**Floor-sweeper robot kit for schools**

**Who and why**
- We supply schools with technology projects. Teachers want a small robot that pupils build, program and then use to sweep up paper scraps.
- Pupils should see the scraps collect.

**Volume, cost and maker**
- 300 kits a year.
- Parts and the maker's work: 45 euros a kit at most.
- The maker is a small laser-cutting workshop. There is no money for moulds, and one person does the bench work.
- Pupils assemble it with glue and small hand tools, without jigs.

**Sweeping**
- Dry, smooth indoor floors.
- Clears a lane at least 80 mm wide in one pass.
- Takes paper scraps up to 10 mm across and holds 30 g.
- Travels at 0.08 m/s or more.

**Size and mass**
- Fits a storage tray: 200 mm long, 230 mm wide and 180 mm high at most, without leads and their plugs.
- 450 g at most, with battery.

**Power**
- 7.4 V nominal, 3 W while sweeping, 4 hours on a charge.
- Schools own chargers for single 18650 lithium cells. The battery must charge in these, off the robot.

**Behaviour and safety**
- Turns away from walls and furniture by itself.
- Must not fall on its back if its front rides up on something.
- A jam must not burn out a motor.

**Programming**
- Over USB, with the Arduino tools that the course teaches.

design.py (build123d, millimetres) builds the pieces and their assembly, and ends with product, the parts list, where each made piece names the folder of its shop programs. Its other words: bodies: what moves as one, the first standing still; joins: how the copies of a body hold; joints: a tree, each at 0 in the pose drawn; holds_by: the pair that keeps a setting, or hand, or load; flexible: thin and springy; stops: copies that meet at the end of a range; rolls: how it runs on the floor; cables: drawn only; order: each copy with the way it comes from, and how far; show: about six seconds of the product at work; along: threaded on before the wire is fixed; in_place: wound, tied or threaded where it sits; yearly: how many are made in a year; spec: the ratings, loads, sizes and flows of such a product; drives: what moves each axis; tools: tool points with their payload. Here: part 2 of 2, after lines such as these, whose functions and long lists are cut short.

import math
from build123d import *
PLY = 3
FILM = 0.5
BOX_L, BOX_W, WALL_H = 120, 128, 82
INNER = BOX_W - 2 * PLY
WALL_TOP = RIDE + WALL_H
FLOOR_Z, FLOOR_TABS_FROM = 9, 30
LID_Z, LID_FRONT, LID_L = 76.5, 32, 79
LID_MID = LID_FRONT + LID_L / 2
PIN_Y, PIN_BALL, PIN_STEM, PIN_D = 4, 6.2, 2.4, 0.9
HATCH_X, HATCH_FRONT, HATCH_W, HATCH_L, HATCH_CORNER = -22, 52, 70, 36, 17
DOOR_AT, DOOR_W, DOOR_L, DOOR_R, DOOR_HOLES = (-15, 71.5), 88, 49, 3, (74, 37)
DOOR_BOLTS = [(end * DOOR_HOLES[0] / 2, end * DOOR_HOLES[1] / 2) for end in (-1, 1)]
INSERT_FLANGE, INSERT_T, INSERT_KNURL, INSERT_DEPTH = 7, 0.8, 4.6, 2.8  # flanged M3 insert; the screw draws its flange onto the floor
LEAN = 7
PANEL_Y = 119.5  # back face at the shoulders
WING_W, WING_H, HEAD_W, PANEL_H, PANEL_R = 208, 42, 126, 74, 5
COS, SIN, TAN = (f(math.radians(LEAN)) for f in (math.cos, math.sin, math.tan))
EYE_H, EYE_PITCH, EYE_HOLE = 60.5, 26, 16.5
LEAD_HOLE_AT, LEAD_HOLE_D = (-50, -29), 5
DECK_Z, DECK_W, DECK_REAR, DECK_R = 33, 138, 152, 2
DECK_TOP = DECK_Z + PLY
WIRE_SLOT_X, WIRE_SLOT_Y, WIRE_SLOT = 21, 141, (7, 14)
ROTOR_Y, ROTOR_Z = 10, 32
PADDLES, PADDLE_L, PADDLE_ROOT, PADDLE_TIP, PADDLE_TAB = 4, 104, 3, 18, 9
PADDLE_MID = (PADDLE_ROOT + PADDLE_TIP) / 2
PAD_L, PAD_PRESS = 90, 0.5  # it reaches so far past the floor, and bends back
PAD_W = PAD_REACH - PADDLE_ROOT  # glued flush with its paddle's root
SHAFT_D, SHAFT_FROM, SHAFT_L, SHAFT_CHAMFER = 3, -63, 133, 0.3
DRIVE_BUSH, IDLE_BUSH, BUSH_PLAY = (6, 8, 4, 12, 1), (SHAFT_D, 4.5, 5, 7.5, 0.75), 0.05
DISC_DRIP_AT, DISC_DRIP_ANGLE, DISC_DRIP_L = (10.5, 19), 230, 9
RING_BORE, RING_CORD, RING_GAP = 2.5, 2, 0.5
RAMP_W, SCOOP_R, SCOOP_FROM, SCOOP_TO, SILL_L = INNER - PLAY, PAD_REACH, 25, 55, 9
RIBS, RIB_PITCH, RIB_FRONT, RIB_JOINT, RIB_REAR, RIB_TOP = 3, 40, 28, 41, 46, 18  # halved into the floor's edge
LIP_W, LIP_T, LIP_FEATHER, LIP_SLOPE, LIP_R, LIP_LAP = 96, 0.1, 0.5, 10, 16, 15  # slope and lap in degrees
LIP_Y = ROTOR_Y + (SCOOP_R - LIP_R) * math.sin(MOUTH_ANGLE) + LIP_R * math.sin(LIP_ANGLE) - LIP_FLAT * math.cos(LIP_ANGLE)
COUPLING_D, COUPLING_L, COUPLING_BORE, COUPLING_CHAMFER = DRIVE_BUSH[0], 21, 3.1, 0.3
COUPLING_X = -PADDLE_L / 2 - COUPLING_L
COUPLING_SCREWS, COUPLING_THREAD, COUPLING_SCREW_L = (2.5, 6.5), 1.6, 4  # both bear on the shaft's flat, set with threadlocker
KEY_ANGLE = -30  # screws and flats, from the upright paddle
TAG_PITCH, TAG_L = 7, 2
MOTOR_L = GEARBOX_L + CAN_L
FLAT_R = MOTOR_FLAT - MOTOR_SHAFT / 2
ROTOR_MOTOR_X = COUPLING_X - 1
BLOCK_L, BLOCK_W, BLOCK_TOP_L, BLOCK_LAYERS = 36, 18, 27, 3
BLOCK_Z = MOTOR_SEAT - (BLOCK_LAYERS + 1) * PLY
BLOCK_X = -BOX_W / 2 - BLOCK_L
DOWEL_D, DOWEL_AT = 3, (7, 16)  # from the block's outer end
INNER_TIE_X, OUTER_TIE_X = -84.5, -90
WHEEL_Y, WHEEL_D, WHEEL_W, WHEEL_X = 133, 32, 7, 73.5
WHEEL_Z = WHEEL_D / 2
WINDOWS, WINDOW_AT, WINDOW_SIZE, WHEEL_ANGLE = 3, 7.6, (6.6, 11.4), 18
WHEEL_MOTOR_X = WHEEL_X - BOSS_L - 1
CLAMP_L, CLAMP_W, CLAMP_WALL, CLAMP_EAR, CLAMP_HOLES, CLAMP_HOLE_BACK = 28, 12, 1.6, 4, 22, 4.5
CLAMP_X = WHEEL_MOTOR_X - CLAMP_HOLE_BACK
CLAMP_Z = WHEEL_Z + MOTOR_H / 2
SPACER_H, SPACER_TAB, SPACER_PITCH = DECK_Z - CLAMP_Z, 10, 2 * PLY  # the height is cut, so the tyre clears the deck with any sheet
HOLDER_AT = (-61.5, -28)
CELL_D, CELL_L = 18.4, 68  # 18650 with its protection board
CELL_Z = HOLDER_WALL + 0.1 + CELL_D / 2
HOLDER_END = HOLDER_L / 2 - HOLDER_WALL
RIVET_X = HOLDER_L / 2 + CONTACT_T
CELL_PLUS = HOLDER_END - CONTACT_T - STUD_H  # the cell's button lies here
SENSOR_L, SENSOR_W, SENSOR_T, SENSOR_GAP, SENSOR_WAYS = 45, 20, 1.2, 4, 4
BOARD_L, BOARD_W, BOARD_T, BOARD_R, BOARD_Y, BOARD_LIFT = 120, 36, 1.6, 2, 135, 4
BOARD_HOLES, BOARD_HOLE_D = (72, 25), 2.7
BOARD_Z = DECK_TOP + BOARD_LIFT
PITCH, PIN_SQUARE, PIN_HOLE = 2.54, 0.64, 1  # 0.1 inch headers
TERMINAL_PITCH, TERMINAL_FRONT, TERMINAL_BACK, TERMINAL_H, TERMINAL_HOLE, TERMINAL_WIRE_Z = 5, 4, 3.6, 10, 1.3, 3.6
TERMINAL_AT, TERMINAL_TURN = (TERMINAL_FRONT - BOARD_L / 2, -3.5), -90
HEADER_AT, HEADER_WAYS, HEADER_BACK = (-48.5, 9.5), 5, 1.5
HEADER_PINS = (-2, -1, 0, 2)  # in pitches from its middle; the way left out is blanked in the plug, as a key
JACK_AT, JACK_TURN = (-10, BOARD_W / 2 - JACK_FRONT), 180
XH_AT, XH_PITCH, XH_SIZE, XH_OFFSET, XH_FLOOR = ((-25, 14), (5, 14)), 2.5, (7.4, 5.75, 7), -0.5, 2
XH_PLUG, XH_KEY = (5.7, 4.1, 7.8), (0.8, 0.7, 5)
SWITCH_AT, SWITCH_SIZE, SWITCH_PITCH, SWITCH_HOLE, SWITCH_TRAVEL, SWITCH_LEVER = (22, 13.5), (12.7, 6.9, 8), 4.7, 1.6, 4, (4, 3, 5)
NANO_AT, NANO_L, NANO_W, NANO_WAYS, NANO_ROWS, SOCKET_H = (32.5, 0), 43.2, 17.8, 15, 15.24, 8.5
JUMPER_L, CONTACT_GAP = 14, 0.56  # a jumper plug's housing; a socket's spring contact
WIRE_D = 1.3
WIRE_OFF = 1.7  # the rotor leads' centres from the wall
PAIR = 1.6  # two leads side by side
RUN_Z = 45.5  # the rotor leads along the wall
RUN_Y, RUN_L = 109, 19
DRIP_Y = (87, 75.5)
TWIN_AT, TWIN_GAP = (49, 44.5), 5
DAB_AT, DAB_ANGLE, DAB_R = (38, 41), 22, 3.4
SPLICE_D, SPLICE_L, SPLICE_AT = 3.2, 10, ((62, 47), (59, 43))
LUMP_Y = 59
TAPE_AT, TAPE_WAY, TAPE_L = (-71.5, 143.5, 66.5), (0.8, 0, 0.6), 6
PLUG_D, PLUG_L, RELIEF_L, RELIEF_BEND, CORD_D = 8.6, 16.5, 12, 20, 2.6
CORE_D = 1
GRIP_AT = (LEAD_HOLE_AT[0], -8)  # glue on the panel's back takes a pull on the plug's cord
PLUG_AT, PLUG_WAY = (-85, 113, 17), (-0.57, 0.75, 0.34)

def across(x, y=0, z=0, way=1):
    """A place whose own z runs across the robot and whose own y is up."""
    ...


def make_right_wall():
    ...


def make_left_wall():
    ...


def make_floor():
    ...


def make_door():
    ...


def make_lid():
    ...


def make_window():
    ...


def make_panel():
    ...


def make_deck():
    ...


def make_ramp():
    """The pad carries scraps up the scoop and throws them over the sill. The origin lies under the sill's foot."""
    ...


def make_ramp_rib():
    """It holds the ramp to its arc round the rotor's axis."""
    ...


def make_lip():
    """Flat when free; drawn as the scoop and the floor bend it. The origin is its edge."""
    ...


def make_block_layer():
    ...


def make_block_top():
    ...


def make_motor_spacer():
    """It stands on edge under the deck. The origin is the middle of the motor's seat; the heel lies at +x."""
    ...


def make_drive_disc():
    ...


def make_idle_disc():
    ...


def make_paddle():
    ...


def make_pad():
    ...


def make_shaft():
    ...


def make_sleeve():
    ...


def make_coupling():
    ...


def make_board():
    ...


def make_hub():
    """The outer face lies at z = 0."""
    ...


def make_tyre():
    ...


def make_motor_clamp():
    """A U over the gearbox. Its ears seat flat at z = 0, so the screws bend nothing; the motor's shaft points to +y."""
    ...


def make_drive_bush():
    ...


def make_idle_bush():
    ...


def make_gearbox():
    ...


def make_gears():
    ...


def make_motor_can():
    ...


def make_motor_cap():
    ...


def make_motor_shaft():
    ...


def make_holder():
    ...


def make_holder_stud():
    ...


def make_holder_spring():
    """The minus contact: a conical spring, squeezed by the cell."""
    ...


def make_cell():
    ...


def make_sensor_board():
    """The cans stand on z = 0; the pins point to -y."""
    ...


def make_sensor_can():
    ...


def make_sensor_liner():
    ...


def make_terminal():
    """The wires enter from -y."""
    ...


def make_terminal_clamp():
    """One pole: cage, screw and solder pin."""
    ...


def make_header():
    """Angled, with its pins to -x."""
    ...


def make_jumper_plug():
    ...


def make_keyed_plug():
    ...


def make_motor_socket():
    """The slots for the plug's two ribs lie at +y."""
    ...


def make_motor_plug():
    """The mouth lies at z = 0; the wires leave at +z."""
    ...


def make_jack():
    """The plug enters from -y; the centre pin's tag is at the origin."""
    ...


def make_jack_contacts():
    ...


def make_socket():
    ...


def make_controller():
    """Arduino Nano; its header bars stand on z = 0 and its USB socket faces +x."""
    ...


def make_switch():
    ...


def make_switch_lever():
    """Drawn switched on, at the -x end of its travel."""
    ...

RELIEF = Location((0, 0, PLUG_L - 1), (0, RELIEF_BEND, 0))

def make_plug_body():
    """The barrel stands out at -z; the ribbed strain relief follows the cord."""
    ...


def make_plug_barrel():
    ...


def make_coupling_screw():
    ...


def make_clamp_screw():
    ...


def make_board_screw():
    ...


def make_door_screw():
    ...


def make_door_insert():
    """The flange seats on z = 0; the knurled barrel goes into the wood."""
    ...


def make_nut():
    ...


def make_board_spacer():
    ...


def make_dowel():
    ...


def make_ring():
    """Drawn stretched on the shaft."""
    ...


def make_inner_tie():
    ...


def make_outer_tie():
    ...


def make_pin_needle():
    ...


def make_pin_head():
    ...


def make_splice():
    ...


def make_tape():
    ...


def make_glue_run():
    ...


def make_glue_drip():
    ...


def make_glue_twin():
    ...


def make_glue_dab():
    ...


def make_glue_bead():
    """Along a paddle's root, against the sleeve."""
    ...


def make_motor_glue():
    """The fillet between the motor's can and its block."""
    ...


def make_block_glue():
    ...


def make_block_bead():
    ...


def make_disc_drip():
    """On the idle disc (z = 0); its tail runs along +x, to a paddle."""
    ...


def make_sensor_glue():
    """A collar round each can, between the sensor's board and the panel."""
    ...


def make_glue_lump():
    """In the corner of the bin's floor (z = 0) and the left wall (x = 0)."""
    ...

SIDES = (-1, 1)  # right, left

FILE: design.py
PANEL = Location((0, PANEL_Y, WALL_TOP), (90 - LEAN, 0, 0))
SENSOR = PANEL * Location((0, EYE_H, -SENSOR_GAP))
HOLDERS = [PANEL * Location((0, h, PLY), turn) for h, turn in zip(HOLDER_AT, (180, 0))]
ROTOR = across(0, ROTOR_Y, ROTOR_Z)
KEY = Rotation(0, 0, KEY_ANGLE)
QUARTERS = [ROTOR * Rotation(0, 0, 360 * i / PADDLES) for i in range(PADDLES)]
COUPLING = ROTOR * Location((0, 0, COUPLING_X)) * KEY
MOTORS = [across(side * WHEEL_MOTOR_X, WHEEL_Y, WHEEL_Z, side) for side in SIDES]
ROTOR_MOTOR = across(ROTOR_MOTOR_X, ROTOR_Y, ROTOR_Z)
WHEELS = [across(side * WHEEL_X, WHEEL_Y, WHEEL_Z, -side) * Rotation(0, 0, WHEEL_ANGLE) for side in SIDES]
CLAMPS = [Location(Plane((side * CLAMP_X, WHEEL_Y, CLAMP_Z), x_dir=(0, side, 0), z_dir=(0, 0, -1))) for side in SIDES]
CLAMP_BOLTS = [(side * CLAMP_X, WHEEL_Y + end * CLAMP_HOLES / 2) for side in SIDES for end in SIDES]
BOARD = Location((0, BOARD_Y, BOARD_Z))
BOARD_BOLTS = [(side * BOARD_HOLES[0] / 2, BOARD_Y + end * BOARD_HOLES[1] / 2) for side in SIDES for end in SIDES]
TERMINAL = BOARD * Location((*TERMINAL_AT, BOARD_T), TERMINAL_TURN)
JACK = BOARD * Location((*JACK_AT, BOARD_T), JACK_TURN)
MOTOR_SOCKETS = [BOARD * Location((x, y, BOARD_T)) for x, y in XH_AT]
MOTOR_PLUGS = [place * Location((0, 0, XH_FLOOR)) for place in MOTOR_SOCKETS]
DOOR = Location((*DOOR_AT, FLOOR_Z - PLY))
SWITCH = BOARD * Location((*SWITCH_AT, BOARD_T))
BOARD_PLUG = across(HEADER_AT[0] - HEADER_BACK - PITCH, BOARD_Y + HEADER_AT[1], BOARD_Z + BOARD_T + PITCH / 2, -1)
SENSOR_PLUG = SENSOR * Location((0, -SENSOR_W / 2, -SENSOR_T - PITCH / 2), (90, 0, 0))
TAPE = Location(Plane(TAPE_AT, x_dir=(0, -1, 0), z_dir=TAPE_WAY))
PLUG = Location(Plane(PLUG_AT, x_dir=Vector(PLUG_WAY).cross(Vector(0, 0, 1)).cross(Vector(PLUG_WAY)), z_dir=PLUG_WAY))
CORD_GRIP = PANEL * Location((*GRIP_AT, 0), (180, 0, 0)) * Rotation(0, 0, -90)
PINS = [Location((side * (BOX_W - PLY) / 2, PIN_Y, WALL_TOP)) for side in SIDES]
WIRE_X = -BOX_W / 2 - WIRE_OFF
FLIP = Rotation(180, 0, 0)


def on_wall(y, z, turn=0):
    return across(-BOX_W / 2, y, z, -1) * Rotation(0, 0, -turn)


if __name__ == "__main__":
    layer, spacer, paddle, bead, dowel = make_block_layer(), make_motor_spacer(), make_paddle(), make_glue_bead(), make_dowel()
    hub, tyre, clamp, rib = make_hub(), make_tyre(), make_motor_clamp(), make_ramp_rib()
    gearbox, gears, can, cap, motor_shaft = make_gearbox(), make_gears(), make_motor_can(), make_motor_cap(), make_motor_shaft()
    holder, stud, spring, cell, eye, liner = make_holder(), make_holder_stud(), make_holder_spring(), make_cell(), make_sensor_can(), make_sensor_liner()
    terminal_clamp, socket, motor_socket, motor_plug = make_terminal_clamp(), make_socket(), make_motor_socket(), make_motor_plug()
    door_insert, door_screw = make_door_insert(), make_door_screw()
    coupling_screw, clamp_screw, board_screw = make_coupling_screw(), make_clamp_screw(), make_board_screw()
    nut, board_spacer, pin_head, pin_needle = make_nut(), make_board_spacer(), make_pin_head(), make_pin_needle()
    splice, drip, dab, motor_glue, sensor_glue = make_splice(), make_glue_drip(), make_glue_dab(), make_motor_glue(), make_sensor_glue()
    assembly = Compound(children=[
        Location((0, 0, FLOOR_Z)) * make_floor(),  # Floor-1
        across(-BOX_W / 2) * make_right_wall(),  # Right wall-1
        across(INNER / 2) * make_left_wall(),  # Left wall-1
        Location((0, 0, LID_Z)) * make_lid(),  # Lid-1
        Location((0, LID_MID, LID_Z - FILM)) * make_window(),  # Window-1
        PANEL * make_panel(),  # Panel-1
        Location((0, 0, DECK_Z)) * make_deck(),  # Deck-1
        DOOR * make_door(),  # Door-1
        *[DOOR * Location((x, y, 2 * PLY)) * door_insert for x, y in DOOR_BOLTS],  # Door insert
        *[DOOR * Location((x, y)) * FLIP * door_screw for x, y in DOOR_BOLTS],  # Door screw
        *[across((i - (RIBS - 1) / 2) * RIB_PITCH - PLY / 2) * rib for i in range(RIBS)],  # Ramp rib
        Location((0, ROTOR_Y, ROTOR_Z), (SCOOP_TO, 0, 0)) * Location((0, 0, -SCOOP_R - FILM)) * make_ramp(),  # Ramp-1
        Location((0, LIP_Y, 0), (LIP_SLOPE, 0, 0)) * make_lip(),  # Lip-1
        ROTOR * Location((0, 0, -INNER / 2)) * make_drive_bush(),  # Drive bush-1
        ROTOR * Location((0, 0, BOX_W / 2)) * make_idle_bush(),  # Idle bush-1
        *[Location((BLOCK_X, ROTOR_Y, BLOCK_Z + i * PLY)) * layer for i in range(BLOCK_LAYERS)],  # Block layer
        Location((BLOCK_X, ROTOR_Y, BLOCK_Z + BLOCK_LAYERS * PLY)) * make_block_top(),  # Block top-1
        *[Location((BLOCK_X + x, ROTOR_Y, BLOCK_Z)) * dowel for x in DOWEL_AT],  # Dowel
        Location((-BOX_W / 2, ROTOR_Y, BLOCK_Z)) * make_block_glue(),  # Block glue-1
        Location((-BOX_W / 2, ROTOR_Y, BLOCK_Z + BLOCK_LAYERS * PLY)) * FLIP * make_block_bead(),  # Block bead-1
        ROTOR * Location((0, 0, -PADDLE_L / 2 - PLY)) * make_drive_disc(),  # Drive disc-1
        ROTOR * Location((0, 0, PADDLE_L / 2)) * make_idle_disc(),  # Idle disc-1
        *[place * Location(Plane((PADDLE_MID, -PLY / 2, 0), x_dir=(0, 0, 1), z_dir=(0, 1, 0))) * paddle for place in QUARTERS],  # Paddle
        *[place * bead for place in QUARTERS[1:]],  # Glue bead
        ROTOR * Location((*DISC_DRIP_AT, PADDLE_L / 2), DISC_DRIP_ANGLE) * make_disc_drip(),  # Disc drip-1
        Location((0, ROTOR_Y + PLY / 2, PAD_W / 2 - PAD_PRESS), (-90, 0, 0)) * make_pad(),  # Pad-1
        ROTOR * make_sleeve(),  # Sleeve-1
        ROTOR * Location((0, 0, SHAFT_FROM)) * make_shaft(),  # Shaft-1
        ROTOR * Location((0, 0, BOX_W / 2 + IDLE_BUSH[-1] + RING_GAP + RING_CORD / 2)) * make_ring(),  # Shaft ring-1
        COUPLING * make_coupling(),  # Coupling-1
        *[COUPLING * Location((0, FLAT_R + COUPLING_SCREW_L, z), (-90, 0, 0)) * coupling_screw for z in COUPLING_SCREWS],  # Coupling screw
        *[place * gearbox for place in MOTORS],  # Gearbox
        *[place * gears for place in MOTORS],  # Gears
        *[place * can for place in MOTORS],  # Motor can
        *[place * cap for place in MOTORS],  # Motor cap
        *[place * Rotation(0, 0, -WHEEL_ANGLE) * motor_shaft for place in MOTORS],  # Motor shaft
        ROTOR_MOTOR * gearbox,  # Rotor gearbox-1
        ROTOR_MOTOR * gears,  # Rotor gears-1
        ROTOR_MOTOR * can,  # Rotor motor can-1
        ROTOR_MOTOR * cap,  # Rotor motor cap-1
        ROTOR_MOTOR * KEY * motor_shaft,  # Rotor motor shaft-1
        *[across(OUTER_TIE_X, ROTOR_Y, ROTOR_Z, way) * motor_glue for way in SIDES],  # Motor glue
        across(INNER_TIE_X, ROTOR_Y, ROTOR_Z) * make_inner_tie(),  # Inner tie-1
        across(OUTER_TIE_X, ROTOR_Y, ROTOR_Z) * make_outer_tie(),  # Outer tie-1
        *[across(side * CLAMP_X + (end * SPACER_PITCH - PLY) / 2, WHEEL_Y, CLAMP_Z) * spacer for side in SIDES for end in SIDES],  # Motor spacer
        *[place * clamp for place in CLAMPS],  # Motor clamp
        *[Location((x, y, DECK_TOP)) * clamp_screw for x, y in CLAMP_BOLTS],  # Clamp screw
        *[Location((x, y, CLAMP_Z - CLAMP_EAR)) * FLIP * nut for x, y in CLAMP_BOLTS],  # Nut
        *[place * hub for place in WHEELS],  # Hub
        *[place * tyre for place in WHEELS],  # Tyre
        BOARD * make_board(),  # Driver board-1
        *[Location((x, y, DECK_TOP)) * board_spacer for x, y in BOARD_BOLTS],  # Board spacer
        *[Location((x, y, BOARD_Z + BOARD_T)) * board_screw for x, y in BOARD_BOLTS],  # Board screw
        *[Location((x, y, DECK_Z)) * FLIP * nut for x, y in BOARD_BOLTS],  # Nut
        TERMINAL * make_terminal(),  # Terminal-1
        *[TERMINAL * Location((side * TERMINAL_PITCH / 2, 0, 0)) * terminal_clamp for side in SIDES],  # Terminal clamp
        JACK * make_jack(),  # Jack-1
        JACK * make_jack_contacts(),  # Jack contacts-1
        *[place * motor_socket for place in MOTOR_SOCKETS],  # Motor socket
        *[place * motor_plug for place in MOTOR_PLUGS],  # Motor plug
        BOARD * Location((*HEADER_AT, BOARD_T)) * make_header(),  # Header-1
        *[BOARD * Location((NANO_AT[0], NANO_AT[1] + side * NANO_ROWS / 2, BOARD_T)) * socket for side in SIDES],  # Socket
        BOARD * Location((*NANO_AT, BOARD_T + SOCKET_H)) * make_controller(),  # Controller-1
        SWITCH * make_switch(),  # Switch-1
        SWITCH * make_switch_lever(),  # Switch lever-1
        *[place * holder for place in HOLDERS],  # Holder
        *[place * Location((HOLDER_END, 0, CELL_Z), (0, -90, 0)) * stud for place in HOLDERS],  # Holder stud
        *[place * Location((-HOLDER_END, 0, CELL_Z), (0, 90, 0)) * spring for place in HOLDERS],  # Holder spring
        *[place * Location((CELL_PLUS - CELL_L, 0, CELL_Z), (0, 90, 0)) * cell for place in HOLDERS],  # Cell
        SENSOR * make_sensor_board(),  # Sensor board-1
        *[SENSOR * Location((side * EYE_PITCH / 2, 0, 0)) * eye for side in SIDES],  # Sensor can
        *[SENSOR * Location((side * EYE_PITCH / 2, 0, 0)) * liner for side in SIDES],  # Sensor liner
        *[SENSOR * Location((side * EYE_PITCH / 2, 0, 0)) * sensor_glue for side in SIDES],  # Sensor glue
        BOARD_PLUG * make_keyed_plug(),  # Keyed plug-1
        SENSOR_PLUG * make_jumper_plug(),  # Jumper plug-1
        TAPE * make_tape(),  # Tape-1
        PLUG * make_plug_body(),  # Plug body-1
        PLUG * make_plug_barrel(),  # Plug barrel-1
        *[Location((WIRE_X, y, z), (90, 0, 0)) * splice for y, z in SPLICE_AT],  # Splice
        on_wall(RUN_Y, RUN_Z) * make_glue_run(),  # Glue run-1
        *[on_wall(y, RUN_Z) * drip for y in DRIP_Y],  # Glue drip
        on_wall(*TWIN_AT) * make_glue_twin(),  # Glue twin-1
        on_wall(*DAB_AT, DAB_ANGLE) * dab,  # Glue dab-1
        CORD_GRIP * dab,  # Glue dab-2
        Location((INNER / 2, LUMP_Y, FLOOR_Z + PLY)) * make_glue_lump(),  # Glue lump-1
        PINS[0] * pin_head,  # Green pin head-1
        PINS[1] * pin_head,  # Blue pin head-1
        PINS[0] * pin_needle,  # Green pin-1
        PINS[1] * pin_needle,  # Blue pin-1
    ])


# ---------------------------------------------------------------- leads

def at(place, point, way=None):
    """A point of a piece and a heading there, in the robot's frame."""
    origin = (place * Location(point)).position
    return (origin, (place * Location(Vector(point) + Vector(way))).position - origin) if way else (origin,)


def lead(colour, *stops, d=WIRE_D):
    """A lead through stops (point,) or (point, heading); where no heading is given it runs on smoothly."""
    points = [Vector(stop[0]) for stop in stops]
    through = []
    for i, stop in enumerate(stops):
        way = Vector(stop[1]) if len(stop) > 1 else (points[i + 1] - points[i]).normalized() + (points[i] - points[i - 1]).normalized()
        through.append(["frame", [round(v, 2) for v in points[i]], [round(v, 3) for v in way.normalized()]])
    return {"d": d, "finish": colour + " plastic", "through": through}


def pole(side):
    """From the terminal's clamp out through its mouth; side 1 is pin 1, the plus pole."""
    return [at(TERMINAL, (-side * TERMINAL_PITCH / 2, y, TERMINAL_WIRE_Z), (0, -1, 0)) for y in (0, -TERMINAL_FRONT - 0.5)]


def tag(motor, side, way):
    return at(motor, (side * TAG_PITCH / 2, 0, -MOTOR_L - TAG_L), way)


def rotor_lead(colour, side, *tail):
    """Along the right wall, the red lead (side 1) above the black."""
    forward, z = (0, -1, 0), RUN_Z + side * PAIR / 2
    splice_y, splice_z = SPLICE_AT[side < 0]
    return lead(colour, *pole(side),
                *[((WIRE_X, y, z), forward) for y in (RUN_Y + RUN_L / 2 + 1, DRIP_Y[-1] - 3)],
                *[((WIRE_X, splice_y + end * (SPLICE_L / 2 - 0.5), splice_z), forward) for end in (1, -1)],
                ((WIRE_X, TWIN_AT[0] - 2, TWIN_AT[1] + side * TWIN_GAP / 2), forward),
                *[at(on_wall(*DAB_AT, DAB_ANGLE), (x, side * PAIR / 2, WIRE_OFF), (1, 0, 0)) for x in (-2.5, 2.5)], *tail)


def wheel_lead(colour, motor, side):
    """From a tag, up through the deck's slot, round the board's edge and down into its plug."""
    out = SIDES[motor]
    x = out * WIRE_SLOT_X + side * out * PAIR
    plug = [at(MOTOR_PLUGS[motor], (side * out * XH_PITCH / 2, 0, XH_PLUG[2] + z), (0, 0, -1)) for z in (0.5, -2)]
    end = plug[0][0]
    return lead(colour, tag(MOTORS[motor], side, (0, 0, -1)), ((x, WHEEL_Y + side * 2, 25), (0, 0.3, 1)), ((x, WIRE_SLOT_Y, DECK_Z + 1.5), (0, 1, 0.6)),
                ((x, DECK_REAR - 1, DECK_TOP + 1.5), (0, 1, 0)), (((2 * x + end.X) / 3, end.Y + 11, 45), (end.X - x, 0, 20)),
                ((end.X, end.Y + 5.5, end.Z + 6), (0, -1, 0)), *plug)


def sensor_lead(colour, way):
    """One of the four jumpers, from the board's plug in a loop to the sensor's."""
    k = way - (SENSOR_WAYS - 1) / 2
    y = TAPE_AT[1] + k * PAIR
    return lead(colour, *[at(BOARD_PLUG, (-HEADER_PINS[way] * PITCH, 0, z), (0, 0, 1)) for z in (JUMPER_L - 3, JUMPER_L + 0.5)],
                ((-79, y, 54), (0, 0, 1)), *[at(TAPE, (-k * PAIR, 0, z), (0, 0, 1)) for z in (-TAPE_L / 2, TAPE_L / 2)],
                ((-56, y + k * 0.6, 70 - k), (1, 0, 0)), ((-22, y - 3, 75 - k), (1, -0.1, 0.5)),
                *[at(SENSOR_PLUG, (k * PITCH, 0, z), (0, 0, -1)) for z in (JUMPER_L + 2, JUMPER_L - 3)])


CORD_END = ((-85.5, 152, 56), (0.6, 0.1, 0.8))


def battery_lead(colour, holder, side, loop):
    """One core of the plug's cord: from the sheath's end over the jumpers, through the glue and the panel, to a holder's right end."""
    x, h = LEAD_HOLE_AT[0] - side * PAIR / 2, LEAD_HOLE_AT[1]
    return lead(colour, CORD_END, (loop,), ((-60, 143, 80 + side * 1.5),), at(PANEL, (x - 2, GRIP_AT[1] + 12, -9), (0.2, 0, 1)),
                *[at(CORD_GRIP, (along, -side * PAIR / 2, WIRE_OFF), (-1, 0, 0)) for along in (DAB_R + 1, -DAB_R - 1)],
                at(PANEL, (x, h + 4, -5), (0, -1, 0)), *[at(PANEL, (x, h, z), (0, 0, 1)) for z in (-1, PLY + 1)],
                *([at(PANEL, (x, h - 14, PLY + CELL_Z), (0, -1, 0))] if side > 0 else []),
                at(PANEL, (-RIVET_X, HOLDER_AT[holder], PLY + CELL_Z), (1, 0, 0)), d=CORE_D)


# Rails
#   Battery, 7.4 V (8.4 V full), 3 A: two protected 18650 cells in series -> red and white cores, 0.2 mm2 -> barrel plug, centre plus.
#     Nothing charges on board: the cells come out through the floor's hatch, and go singly into an 18650 charger.
#   Motor rail, 7 V, 0.4 A in use and 2.5 A with all three motors stalled: J1 -> 1.5 A resettable fuse F1 -> Schottky diode D1 (3 A),
#     which blocks cells put in the wrong way round -> slide switch, which stops everything.
#     R1 (100 k) and R2 (10 k) bring an eleventh of it to the Nano's A0, read against the 1.1 V reference, so that the program can set the pulses.
#   5 V, 0.1 A at most: the Nano's regulator, fed from the motor rail; for the driver's logic and the sensor.
# Loads; each motor has a resettable fuse of its own, which carries its rated current and opens on a jam
#   Right wheel motor, 6 V, 0.4 A at stall: L293D U1, second bridge (0.6 A) -> F2 (holds 0.1 A, opens at 0.2 A; a stall on the pulsed 4.2 V draws 0.28 A) -> keyed plug in J2 -> leads through the deck.
#   Left wheel motor, the same: U1, first bridge -> F3 -> keyed plug in J3 -> leads through the deck.
#   Rotor motor, 6 V, 1.6 A at stall, one way: F4 (holds 0.5 A, opens at 1 A) -> terminal J4 -> leads along the right wall
#     -> MOSFET Q1 (5.7 A), pulsed to 6 V, with D3 across the motor.
#   Ultrasonic sensor, 5 V, 15 mA: keyed plug on J5 -> four jumpers (5 V, trigger from A4, echo to A5, ground).
CABLES = [
    lead("black", at(PLUG * RELIEF, (0, 0, RELIEF_L + 1), (0, 0, 1)), ((-95.5, 145, 41.5),), CORD_END, d=CORD_D),
    battery_lead("red", 0, 1, (-70, 152, 65)),
    battery_lead("white", 1, -1, (-72, 153, 61)),
    lead("black", *[at(PANEL, (x, h, PLY + CELL_Z), way) for x, h, way in (  # joins the two cells in series
        (RIVET_X, HOLDER_AT[0], (1, 0.5, 0)), (RIVET_X + 8, sum(HOLDER_AT) / 2, (0, 1, 0)), (RIVET_X, HOLDER_AT[1], (-1, 0.5, 0)))]),
    *[wheel_lead(colour, motor, side) for motor in (0, 1) for colour, side in (("red", 1), ("black", -1))],
    rotor_lead("red", 1, ((WIRE_X, 27, 37.5),), ((-73, 19, 32), (-1, 0, 0)), ((-92, 18.5, 33.5), (-1, 0, 0.1)), ((-100, 13, 34), (-0.3, -1, -0.1)), tag(ROTOR_MOTOR, -1, (-1, -0.4, 0.1))),
    rotor_lead("black", -1, ((WIRE_X, 27.8, 36),), ((-73, 20.2, 31), (-1, 0, 0)), ((-95, 20.5, 32), (-1, 0, 0)), tag(ROTOR_MOTOR, 1, (-1, 0, 0.2))),
    *[sensor_lead(colour, way) for way, colour in enumerate(("red", "purple", "white", "grey"))],
]


# ---------------------------------------------------------------- product

def copies(name, *numbers):
    return [f"{name}-{n}" for n in numbers]


def plywood(name):
    return {name: {"folder": name.lower().replace(" ", "_"), "material": "plywood", "finish": "plywood"}}


def bought(unit, finish, material, grams, **more):
    return {"bought": unit, "finish": finish, "material": material, "grams": grams, **more}


def gearmotor(n):
    return [f"{part.capitalize()}-{n}" for part, *_ in MOTOR_PARTS]


def put(names, way, travel):
    return {"put": [names] if isinstance(names, str) else names, "from": list(way), "travel": travel}


def glued(first, *others):
    return [[first, other, "glue"] for other in others]


WHEEL_N20 = "micro metal gear motor N20, 6 V, low power, 85 rpm, stall 0.12 N m and 0.4 A"
ROTOR_N20 = "micro metal gear motor N20, 6 V, high power, 100:1, 320 rpm, stall 0.21 N m and 1.6 A"
MOTOR_PARTS = (("gearbox", "brass", "brass", 2.6), ("gears", "blackened steel", "steel", 0.8), ("motor can", "zinc steel", "steel", 5.2),
               ("motor cap", "grey plastic", "pa66", 0.3), ("motor shaft", "steel", "steel", 1.1))
WHEEL = "N20 robot wheel 32 x 7, 3 mm D bore, with rubber tyre"
HC_SR04 = "ultrasonic distance sensor module HC-SR04, 5 V, 15 mA"
HOLDER = "battery holder, single 18650 tray with leads, 3 A"
KF301 = "screw terminal KF301-2P, 5 mm pitch, 10 A"
DC_SOCKET = "DC barrel socket 5.5 x 2.1, for boards, 24 V 2.5 A"
SLIDE_SWITCH = "slide switch SS12D10, SPDT, 3 A"
DC_PLUG = "DC barrel plug 5.5 x 2.1, moulded on its lead, 3 A"
HOT_GLUE = "hot-melt glue, EVA resin, from a 7 mm stick"
GLUE_FINISH = "#e6d9dc plastic"
RIGHT, LEFT, FRONT, REAR, ABOVE, BELOW = (-1, 0, 0), (1, 0, 0), (0, -1, 0), (0, 1, 0), (0, 0, 1), (0, 0, -1)
PANEL_FRONT, PANEL_BACK, PANEL_UP = (0, -COS, SIN), (0, COS, -SIN), (0, SIN, COS)
ALL_PADDLES, ALL_BEADS, LAYERS = copies("Paddle", 1, 2, 3, 4), copies("Glue bead", 1, 2, 3), copies("Block layer", 1, 2, 3)
ALL_RIBS, ALL_SPACERS = copies("Ramp rib", 1, 2, 3), copies("Motor spacer", 1, 2, 3, 4)
WALL_GLUE = ["Glue run-1", "Glue drip-1", "Glue drip-2", "Glue twin-1", "Glue dab-1"]
SOLDERED = [*copies("Terminal clamp", 1, 2), "Jack contacts-1", *copies("Motor socket", 1, 2), "Header-1", "Socket-1", "Socket-2", "Switch-1"]


def through_hatch(holder):
    """A cell's way out: forward from its holder, across to the hatch and down."""
    place = (HOLDERS[holder] * Location((CELL_PLUS - CELL_L / 2, 0, CELL_Z))).position
    forward = place.Y - (HATCH_FRONT + (HATCH_L + HATCH_CORNER) / 2)
    return [[0, -forward, forward * TAN], [HATCH_X - place.X, 0, 0], [0, 0, -place.Z - CELL_D]]


product = {
    "name": "Floor sweeper robot kit",
    "yearly": 300,
    "pieces": {
        **plywood("Floor"), **plywood("Right wall"), **plywood("Left wall"), **plywood("Lid"), **plywood("Panel"), **plywood("Deck"),
        **plywood("Block layer"), **plywood("Block top"), **plywood("Motor spacer"), **plywood("Drive disc"), **plywood("Idle disc"), **plywood("Paddle"),
        **plywood("Door"), **plywood("Ramp rib"),
        "Window": {"folder": "window", "material": "PET", "finish": "clear"},
        "Ramp": {"folder": "ramp", "material": "PET", "finish": "clear"},
        "Lip": {"folder": "lip", "material": "PET", "finish": "clear", "flexible": True},
        "Pad": {"folder": "pad", "material": "felt", "finish": "#a6b86e felt"},  # non-woven nylon scouring pad
        "Sleeve": {"folder": "sleeve", "material": "ABS", "finish": "white plastic"},
        "Shaft": {"folder": "shaft", "material": "stainless steel 303", "finish": "stainless steel"},
        "Coupling": {"folder": "coupling", "material": "brass C360", "finish": "brass",
                     "threads": [{"male": False, "d": COUPLING_THREAD, "pitch": 0.35, "from": [0, COUPLING_D / 2, z], "to": [0, COUPLING_BORE / 2, z]} for z in COUPLING_SCREWS]},
        "Driver board": {"folder": "driver_board", "material": "FR4", "finish": "#1c4a8f plastic"},
        **{part.capitalize(): bought(WHEEL_N20, *data) for part, *data in MOTOR_PARTS},
        **{f"Rotor {part}": bought(ROTOR_N20, *data) for part, *data in MOTOR_PARTS},
        "Hub": bought(WHEEL, "white plastic", "ABS", 1.8),
        "Tyre": bought(WHEEL, "black rubber", "rubber", 1.8),
        "Motor clamp": bought("N20 motor bracket, plastic U with two ears and nut slots", "white plastic", "ABS", 1.5),
        "Drive bush": bought("flanged plain bush 6 x 8 x 4, flange 12, plastic", "dark grey plastic", "filled pa6 with solid lubricant", 0.22),
        "Idle bush": bought("flanged plain bush 3 x 4.5 x 5, flange 7.5, plastic", "dark grey plastic", "filled pa6 with solid lubricant", 0.09),
        "Holder": bought(HOLDER, "black plastic", "ABS", 7),
        "Holder stud": bought(HOLDER, "nickel", "steel, nickel plated", 0.4),
        "Holder spring": bought(HOLDER, "nickel", "spring steel, nickel plated", 0.5, flexible=True),
        "Cell": bought("18650 lithium-ion cell, 3.7 V 2000 mAh, with protection circuit and PTC thermistor", "#1f5cb0 plastic", "steel", 44),
        "Sensor board": bought(HC_SR04, "#1c4a8f plastic", "FR4", 4.5),
        "Sensor can": bought(HC_SR04, "aluminium", "aluminium", 1.8),
        "Sensor liner": bought(HC_SR04, "black plastic", "ABS", 0.2),
        "Controller": bought("Arduino Nano v3 module, ATmega328P 16 MHz, 7 to 12 V", "#1c4a8f plastic", "FR4", 7),
        "Socket": bought("socket strip, 15 ways, 2.54 mm pitch, 3 A", "black plastic", "pbt", 0.6),
        "Header": bought("right-angle pin strip, 5 ways with one pin drawn, 2.54 mm pitch, 3 A", "black plastic", "brass", 0.3),
        "Jumper plug": bought("jumper lead plug 1x4, female, 2.54 mm pitch", "black plastic", "pa66", 0.5),
        "Keyed plug": bought("jumper lead plug 1x5, female, 2.54 mm pitch, with a polarising key in one way", "black plastic", "pa66", 0.6),
        "Motor socket": bought("JST XH board header B2B-XH-A, 2 ways, 3 A", "white plastic", "pa66", 0.3),
        "Motor plug": bought("JST XH plug XHP-2 with crimp contacts, 3 A", "white plastic", "pa66", 0.2),
        "Jack": bought(DC_SOCKET, "black plastic", "pbt", 1.23),
        "Jack contacts": bought(DC_SOCKET, "nickel", "brass, nickel-plated", 0.42),
        "Terminal": bought(KF301, "#3f74c4 plastic", "pa66", 0.5),
        "Terminal clamp": bought(KF301, "tin", "brass, tinned", 0.6),
        "Switch": bought(SLIDE_SWITCH, "zinc steel", "zinc steel", 1.5),
        "Switch lever": bought(SLIDE_SWITCH, "black plastic", "pom", 0.3),
        "Plug body": bought(DC_PLUG, "black plastic", "PVC", 2.5),
        "Plug barrel": bought(DC_PLUG, "nickel", "brass", 1),
        "Coupling screw": {"bought": "ISO7045 M1.6x4"},
        "Clamp screw": {"bought": "ISO7045 M2.5x25"},
        "Board screw": {"bought": "ISO7045 M2.5x12"},
        "Door screw": {"bought": "ISO7045 M3x8"},
        "Door insert": bought("flanged press-in insert M3, knurled, brass", "brass", "brass", 0.43,
                              threads=[{"male": False, "d": 3, "pitch": 0.5, "from": [0, 0, -INSERT_DEPTH], "to": [0, 0, INSERT_T]}]),
        "Nut": {"bought": "ISO10511 M2.5"},
        "Board spacer": bought("round spacer M2.5 x 4, bore 2.7, outside 5, nylon", "white plastic", "pa66", 0.05),
        "Dowel": bought("bamboo dowel 3 x 12", "bamboo", "bamboo", 0.06),
        "Shaft ring": {"bought": f"ORING {RING_BORE}x{RING_CORD}"},
        "Inner tie": bought("cable tie 2.5 x 100, nylon, 80 N", "#e9e2d6 plastic", "pa66", 0.3, flexible=True),
        "Outer tie": bought("cable tie 2.5 x 100, nylon, 80 N", "#e9e2d6 plastic", "pa66", 0.3, flexible=True),
        "Green pin head": bought("ball-head map pin 6 x 18, green", "#3f9e6e plastic", "PS", 0.13),
        "Green pin": bought("ball-head map pin 6 x 18, green", "nickel", "steel", 0.06),
        "Blue pin head": bought("ball-head map pin 6 x 18, blue", "#4a7890 plastic", "PS", 0.13),
        "Blue pin": bought("ball-head map pin 6 x 18, blue", "nickel", "steel", 0.06),
        "Tape": bought("masking tape, wound round the leads", "#d8c8b4 paper", "paper", 0.05),
        "Splice": bought("masking tape, wound round a splice", "#d8c8b4 paper", "paper", 0.05),
        **{name: bought(HOT_GLUE, GLUE_FINISH, "EVA resin", grams) for name, grams in (
            ("Glue run", 0.4), ("Glue drip", 0.1), ("Glue twin", 0.15), ("Glue dab", 0.1), ("Glue bead", 0.35), ("Motor glue", 0.1), ("Block glue", 0.3),
            ("Block bead", 0.03), ("Disc drip", 0.01), ("Sensor glue", 0.3), ("Glue lump", 0.7))},
    },

    "bodies": {
        "frame": ["Floor-1"],
        "right wheel": ["Motor shaft-1", "Hub-1", "Tyre-1"],
        "left wheel": ["Motor shaft-2", "Hub-2", "Tyre-2"],
        "rotor": ["Rotor motor shaft-1", "Coupling-1", "Coupling screw-1", "Coupling screw-2", "Drive disc-1", "Idle disc-1", *ALL_PADDLES, *ALL_BEADS,
                  "Disc drip-1", "Pad-1", "Sleeve-1", "Shaft-1", "Shaft ring-1"],
        "switch lever": ["Switch lever-1"],
    },
    "joins": [
        *[join for side in ("Right wall-1", "Left wall-1") for join in glued(side, "Floor-1", "Lid-1", "Panel-1", "Deck-1")],
        *glued("Right wall-1", "Drive bush-1"), *glued("Left wall-1", "Idle bush-1"), *glued("Deck-1", *ALL_SPACERS),
        *glued("Ramp-1", "Lip-1", *ALL_RIBS), *[["Floor-1", insert, "press"] for insert in copies("Door insert", 1, 2)],
        *glued("Floor-1", *ALL_RIBS, "Glue lump-1"), *glued("Lid-1", "Window-1"), *glued("Panel-1", "Holder-1", "Holder-2", "Glue dab-2"),
        *[join for n in (1, 2) for join in glued(f"Sensor glue-{n}", "Panel-1", "Sensor board-1")],
        *glued("Right wall-1", *LAYERS, *WALL_GLUE), *glued("Block layer-2", "Block layer-1", "Block layer-3"),
        *glued("Block glue-1", "Right wall-1", "Block layer-1"), *glued("Block bead-1", "Right wall-1", "Block layer-3"),
        *glued("Block top-1", "Block layer-3", "Dowel-1", "Dowel-2", "Motor glue-1", "Motor glue-2"), *glued("Rotor motor can-1", "Motor glue-1", "Motor glue-2"),
        *[[tie, held, "tie"] for tie in ("Inner tie-1", "Outer tie-1") for held in ("Rotor motor can-1", "Block layer-1")],
        *glued("Drive disc-1", *ALL_PADDLES, "Coupling-1"), *glued("Idle disc-1", *ALL_PADDLES, "Shaft-1", "Disc drip-1"), *glued("Sleeve-1", "Shaft-1", *ALL_BEADS),
        *[[bead, paddle, "glue"] for bead, paddle in zip(ALL_BEADS, ALL_PADDLES[1:])], *glued("Paddle-4", "Pad-1"),
        ["Shaft ring-1", "Shaft-1", "press"],
        *[join for n in (1, 2) for join in ([f"Hub-{n}", f"Motor shaft-{n}", "press"], [f"Cell-{n}", f"Holder-{n}", "snap"])],
        *[["Driver board-1", part, "solder"] for part in SOLDERED],
        *[[plug, pins, "press"] for plug, pins in (  # plugged into spring contacts, and pulled out by hand
            ("Controller-1", "Socket-1"), ("Controller-1", "Socket-2"), ("Keyed plug-1", "Header-1"), ("Jumper plug-1", "Sensor board-1"),
            ("Motor plug-1", "Motor socket-1"), ("Motor plug-2", "Motor socket-2"))],
        ["Green pin-1", "Right wall-1", "press"], ["Blue pin-1", "Left wall-1", "press"],
    ],
    "joints": [
        {"name": "right wheel", "type": "hinge", "on": "frame", "moves": "right wheel", "at": [-WHEEL_MOTOR_X, WHEEL_Y, WHEEL_Z], "axis": [1, 0, 0]},
        {"name": "left wheel", "type": "hinge", "on": "frame", "moves": "left wheel", "at": [WHEEL_MOTOR_X, WHEEL_Y, WHEEL_Z], "axis": [1, 0, 0]},
        {"name": "rotor", "type": "hinge", "on": "frame", "moves": "rotor", "at": [ROTOR_MOTOR_X, ROTOR_Y, ROTOR_Z], "axis": [1, 0, 0]},
        {"name": "switch", "type": "slide", "on": "frame", "moves": "switch lever", "at": list(SWITCH.position + Vector(0, 0, SWITCH_SIZE[2])), "axis": [1, 0, 0],
         "range": [0, SWITCH_TRAVEL], "holds_by": ["Switch lever-1", "Switch-1"]},  # by the detent inside the switch
    ],
    "stops": [{"joint": "switch", "at": end, "between": ["Switch lever-1", "Switch-1"]} for end in (0, SWITCH_TRAVEL)],
    # At 6 V and without load. The program pulses the wheels to 0.1 m/s, so the robot goes 19 a turn of the rotor, less than the pad's stroke of 21 over floor and lip
    "drives": [*[{"joint": joint, "by": [f"Gearbox-{n}", f"Motor shaft-{n}"], "rated": 0.028, "peak": 0.12, "speed": 510}
                 for n, joint in enumerate(("right wheel", "left wheel"), 1)],
               {"joint": "rotor", "by": ["Rotor gearbox-1", "Rotor motor shaft-1"], "rated": 0.05, "peak": 0.21, "speed": 1920}],
    "rolls": {"along": [0, -1, 0], "wheels": [["right wheel", "Tyre-1"], ["left wheel", "Tyre-2"]]},
    "tools": [{"on": "Floor-1", "at": [0, LID_MID, FLOOR_Z + PLY], "payload_kg": 0.03}],
    "cables": CABLES,
    "order": [
        {"put": ["Floor-1"]},
        put(copies("Door insert", 1, 2), ABOVE, 10),
        put(ALL_RIBS, FRONT, 20),
        put("Ramp-1", (0, -1, 1), 30),
        put("Lip-1", (0, -1, 1), 20),
        {"group": "panel", "steps": [
            {"put": ["Panel-1"]},
            *[put([f"Holder-{n}", f"Holder stud-{n}", f"Holder spring-{n}"], PANEL_FRONT, 20) for n in (1, 2)],
            put(["Sensor board-1", *copies("Sensor can", 1, 2), *copies("Sensor liner", 1, 2)], PANEL_BACK, 20),
            {"put": copies("Sensor glue", 1, 2), "in_place": "poured"}]},
        put("@panel", PANEL_UP, 20),
        put("Left wall-1", LEFT, 50),
        put("Idle bush-1", LEFT, 10),
        {"put": ["Glue lump-1"], "in_place": "poured"},
        {"group": "lid", "steps": [{"put": ["Lid-1"]}, put("Window-1", BELOW, 10)]},
        put("@lid", RIGHT, 140),
        {"group": "rotor", "steps": [
            {"put": ["Idle disc-1"]},
            put("Shaft-1", RIGHT, 30),
            put("Sleeve-1", RIGHT, 120),
            put(ALL_PADDLES, RIGHT, 120),
            put("Drive disc-1", RIGHT, 20),
            put("Coupling-1", RIGHT, 20),
            {"put": [*ALL_BEADS, "Disc drip-1"], "in_place": "poured"},
            put("Pad-1", REAR, 30)]},
        put("@rotor", RIGHT, 150),
        {"group": "right wall", "steps": [{"put": ["Right wall-1"]}, put("Drive bush-1", LEFT, 10)]},
        put("@right wall", RIGHT, 50),
        put("Shaft ring-1", LEFT, 10),
        put([f"Rotor {part}-1" for part, *_ in MOTOR_PARTS], RIGHT, 40),
        put(copies("Coupling screw", 1, 2), (0, -math.sin(math.radians(KEY_ANGLE)), math.cos(math.radians(KEY_ANGLE))), 10),
        {"group": "block", "steps": [
            {"put": ["Block layer-1"]},
            *[put(name, ABOVE, 10) for name in (*LAYERS[1:], "Block top-1")],
            put(copies("Dowel", 1, 2), ABOVE, 15)]},
        put("@block", RIGHT, 45),
        {"put": ["Block glue-1", "Block bead-1", *copies("Motor glue", 1, 2)], "in_place": "poured"},
        {"put": ["Inner tie-1", "Outer tie-1"], "in_place": "tied"},
        {"group": "deck", "steps": [
            {"put": ["Deck-1"]},
            put(ALL_SPACERS, BELOW, 10),
            put(gearmotor(1), BELOW, 20),
            put(gearmotor(2), BELOW, 20),
            put(copies("Motor clamp", 1, 2), BELOW, 20),
            put(copies("Clamp screw", 1, 2, 3, 4), ABOVE, 30),
            put(copies("Nut", 1, 2, 3, 4), BELOW, 15),
            {"group": "board", "steps": [
                {"put": ["Driver board-1"]},
                put(["Terminal-1", *copies("Terminal clamp", 1, 2)], ABOVE, 10),
                put(["Jack-1", "Jack contacts-1"], ABOVE, 10),
                put(["Header-1", "Socket-1", "Socket-2", *copies("Motor socket", 1, 2)], ABOVE, 10),
                put(["Switch-1", "Switch lever-1"], ABOVE, 10)]},
            put(copies("Board spacer", 1, 2, 3, 4), ABOVE, 10),
            put("@board", ABOVE, 20),
            put(copies("Board screw", 1, 2, 3, 4), ABOVE, 25),
            put(copies("Nut", 5, 6, 7, 8), BELOW, 10),
            put("Controller-1", ABOVE, 15)]},
        put("@deck", REAR, 50),
        put(["Hub-1", "Tyre-1"], RIGHT, 20),
        put(["Hub-2", "Tyre-2"], LEFT, 20),
        put(copies("Motor plug", 1, 2), ABOVE, 10),
        put("Keyed plug-1", RIGHT, 20),
        put("Jumper plug-1", (0, -SIN, -COS), 10),
        put(["Plug body-1", "Plug barrel-1"], RIGHT, 20),
        {"put": ["Tape-1", "Splice-1", "Splice-2"], "in_place": "wound"},
        {"put": [*WALL_GLUE, "Glue dab-2"], "in_place": "poured"},
        put(["Green pin-1", "Green pin head-1"], ABOVE, 15),
        put(["Blue pin-1", "Blue pin head-1"], ABOVE, 15),
        *[{"put": [f"Cell-{holder + 1}"], "path": through_hatch(holder)} for holder in (1, 0)],  # last, so that all wiring is done dead
        put("Door-1", BELOW, 15),
        put(copies("Door screw", 1, 2), BELOW, 15),
    ],
    "show": [
        {"move": {"rotor": 720}, "seconds": 0.8},
        {"move": {"roll": 225, "rotor": 5040}, "seconds": 2.4, "steady": True},
        {"move": {"roll": 115, "rotor": 7200}, "seconds": 1.2, "steady": True},
        {"move": {"roll": 285, "rotor": 10440}, "seconds": 1.8, "steady": True},
    ],
    "spec": {"size": [WING_W, 172, 158], "grams": 370, "volts": 7.4, "watts": 3, "run_hours": 4},
}
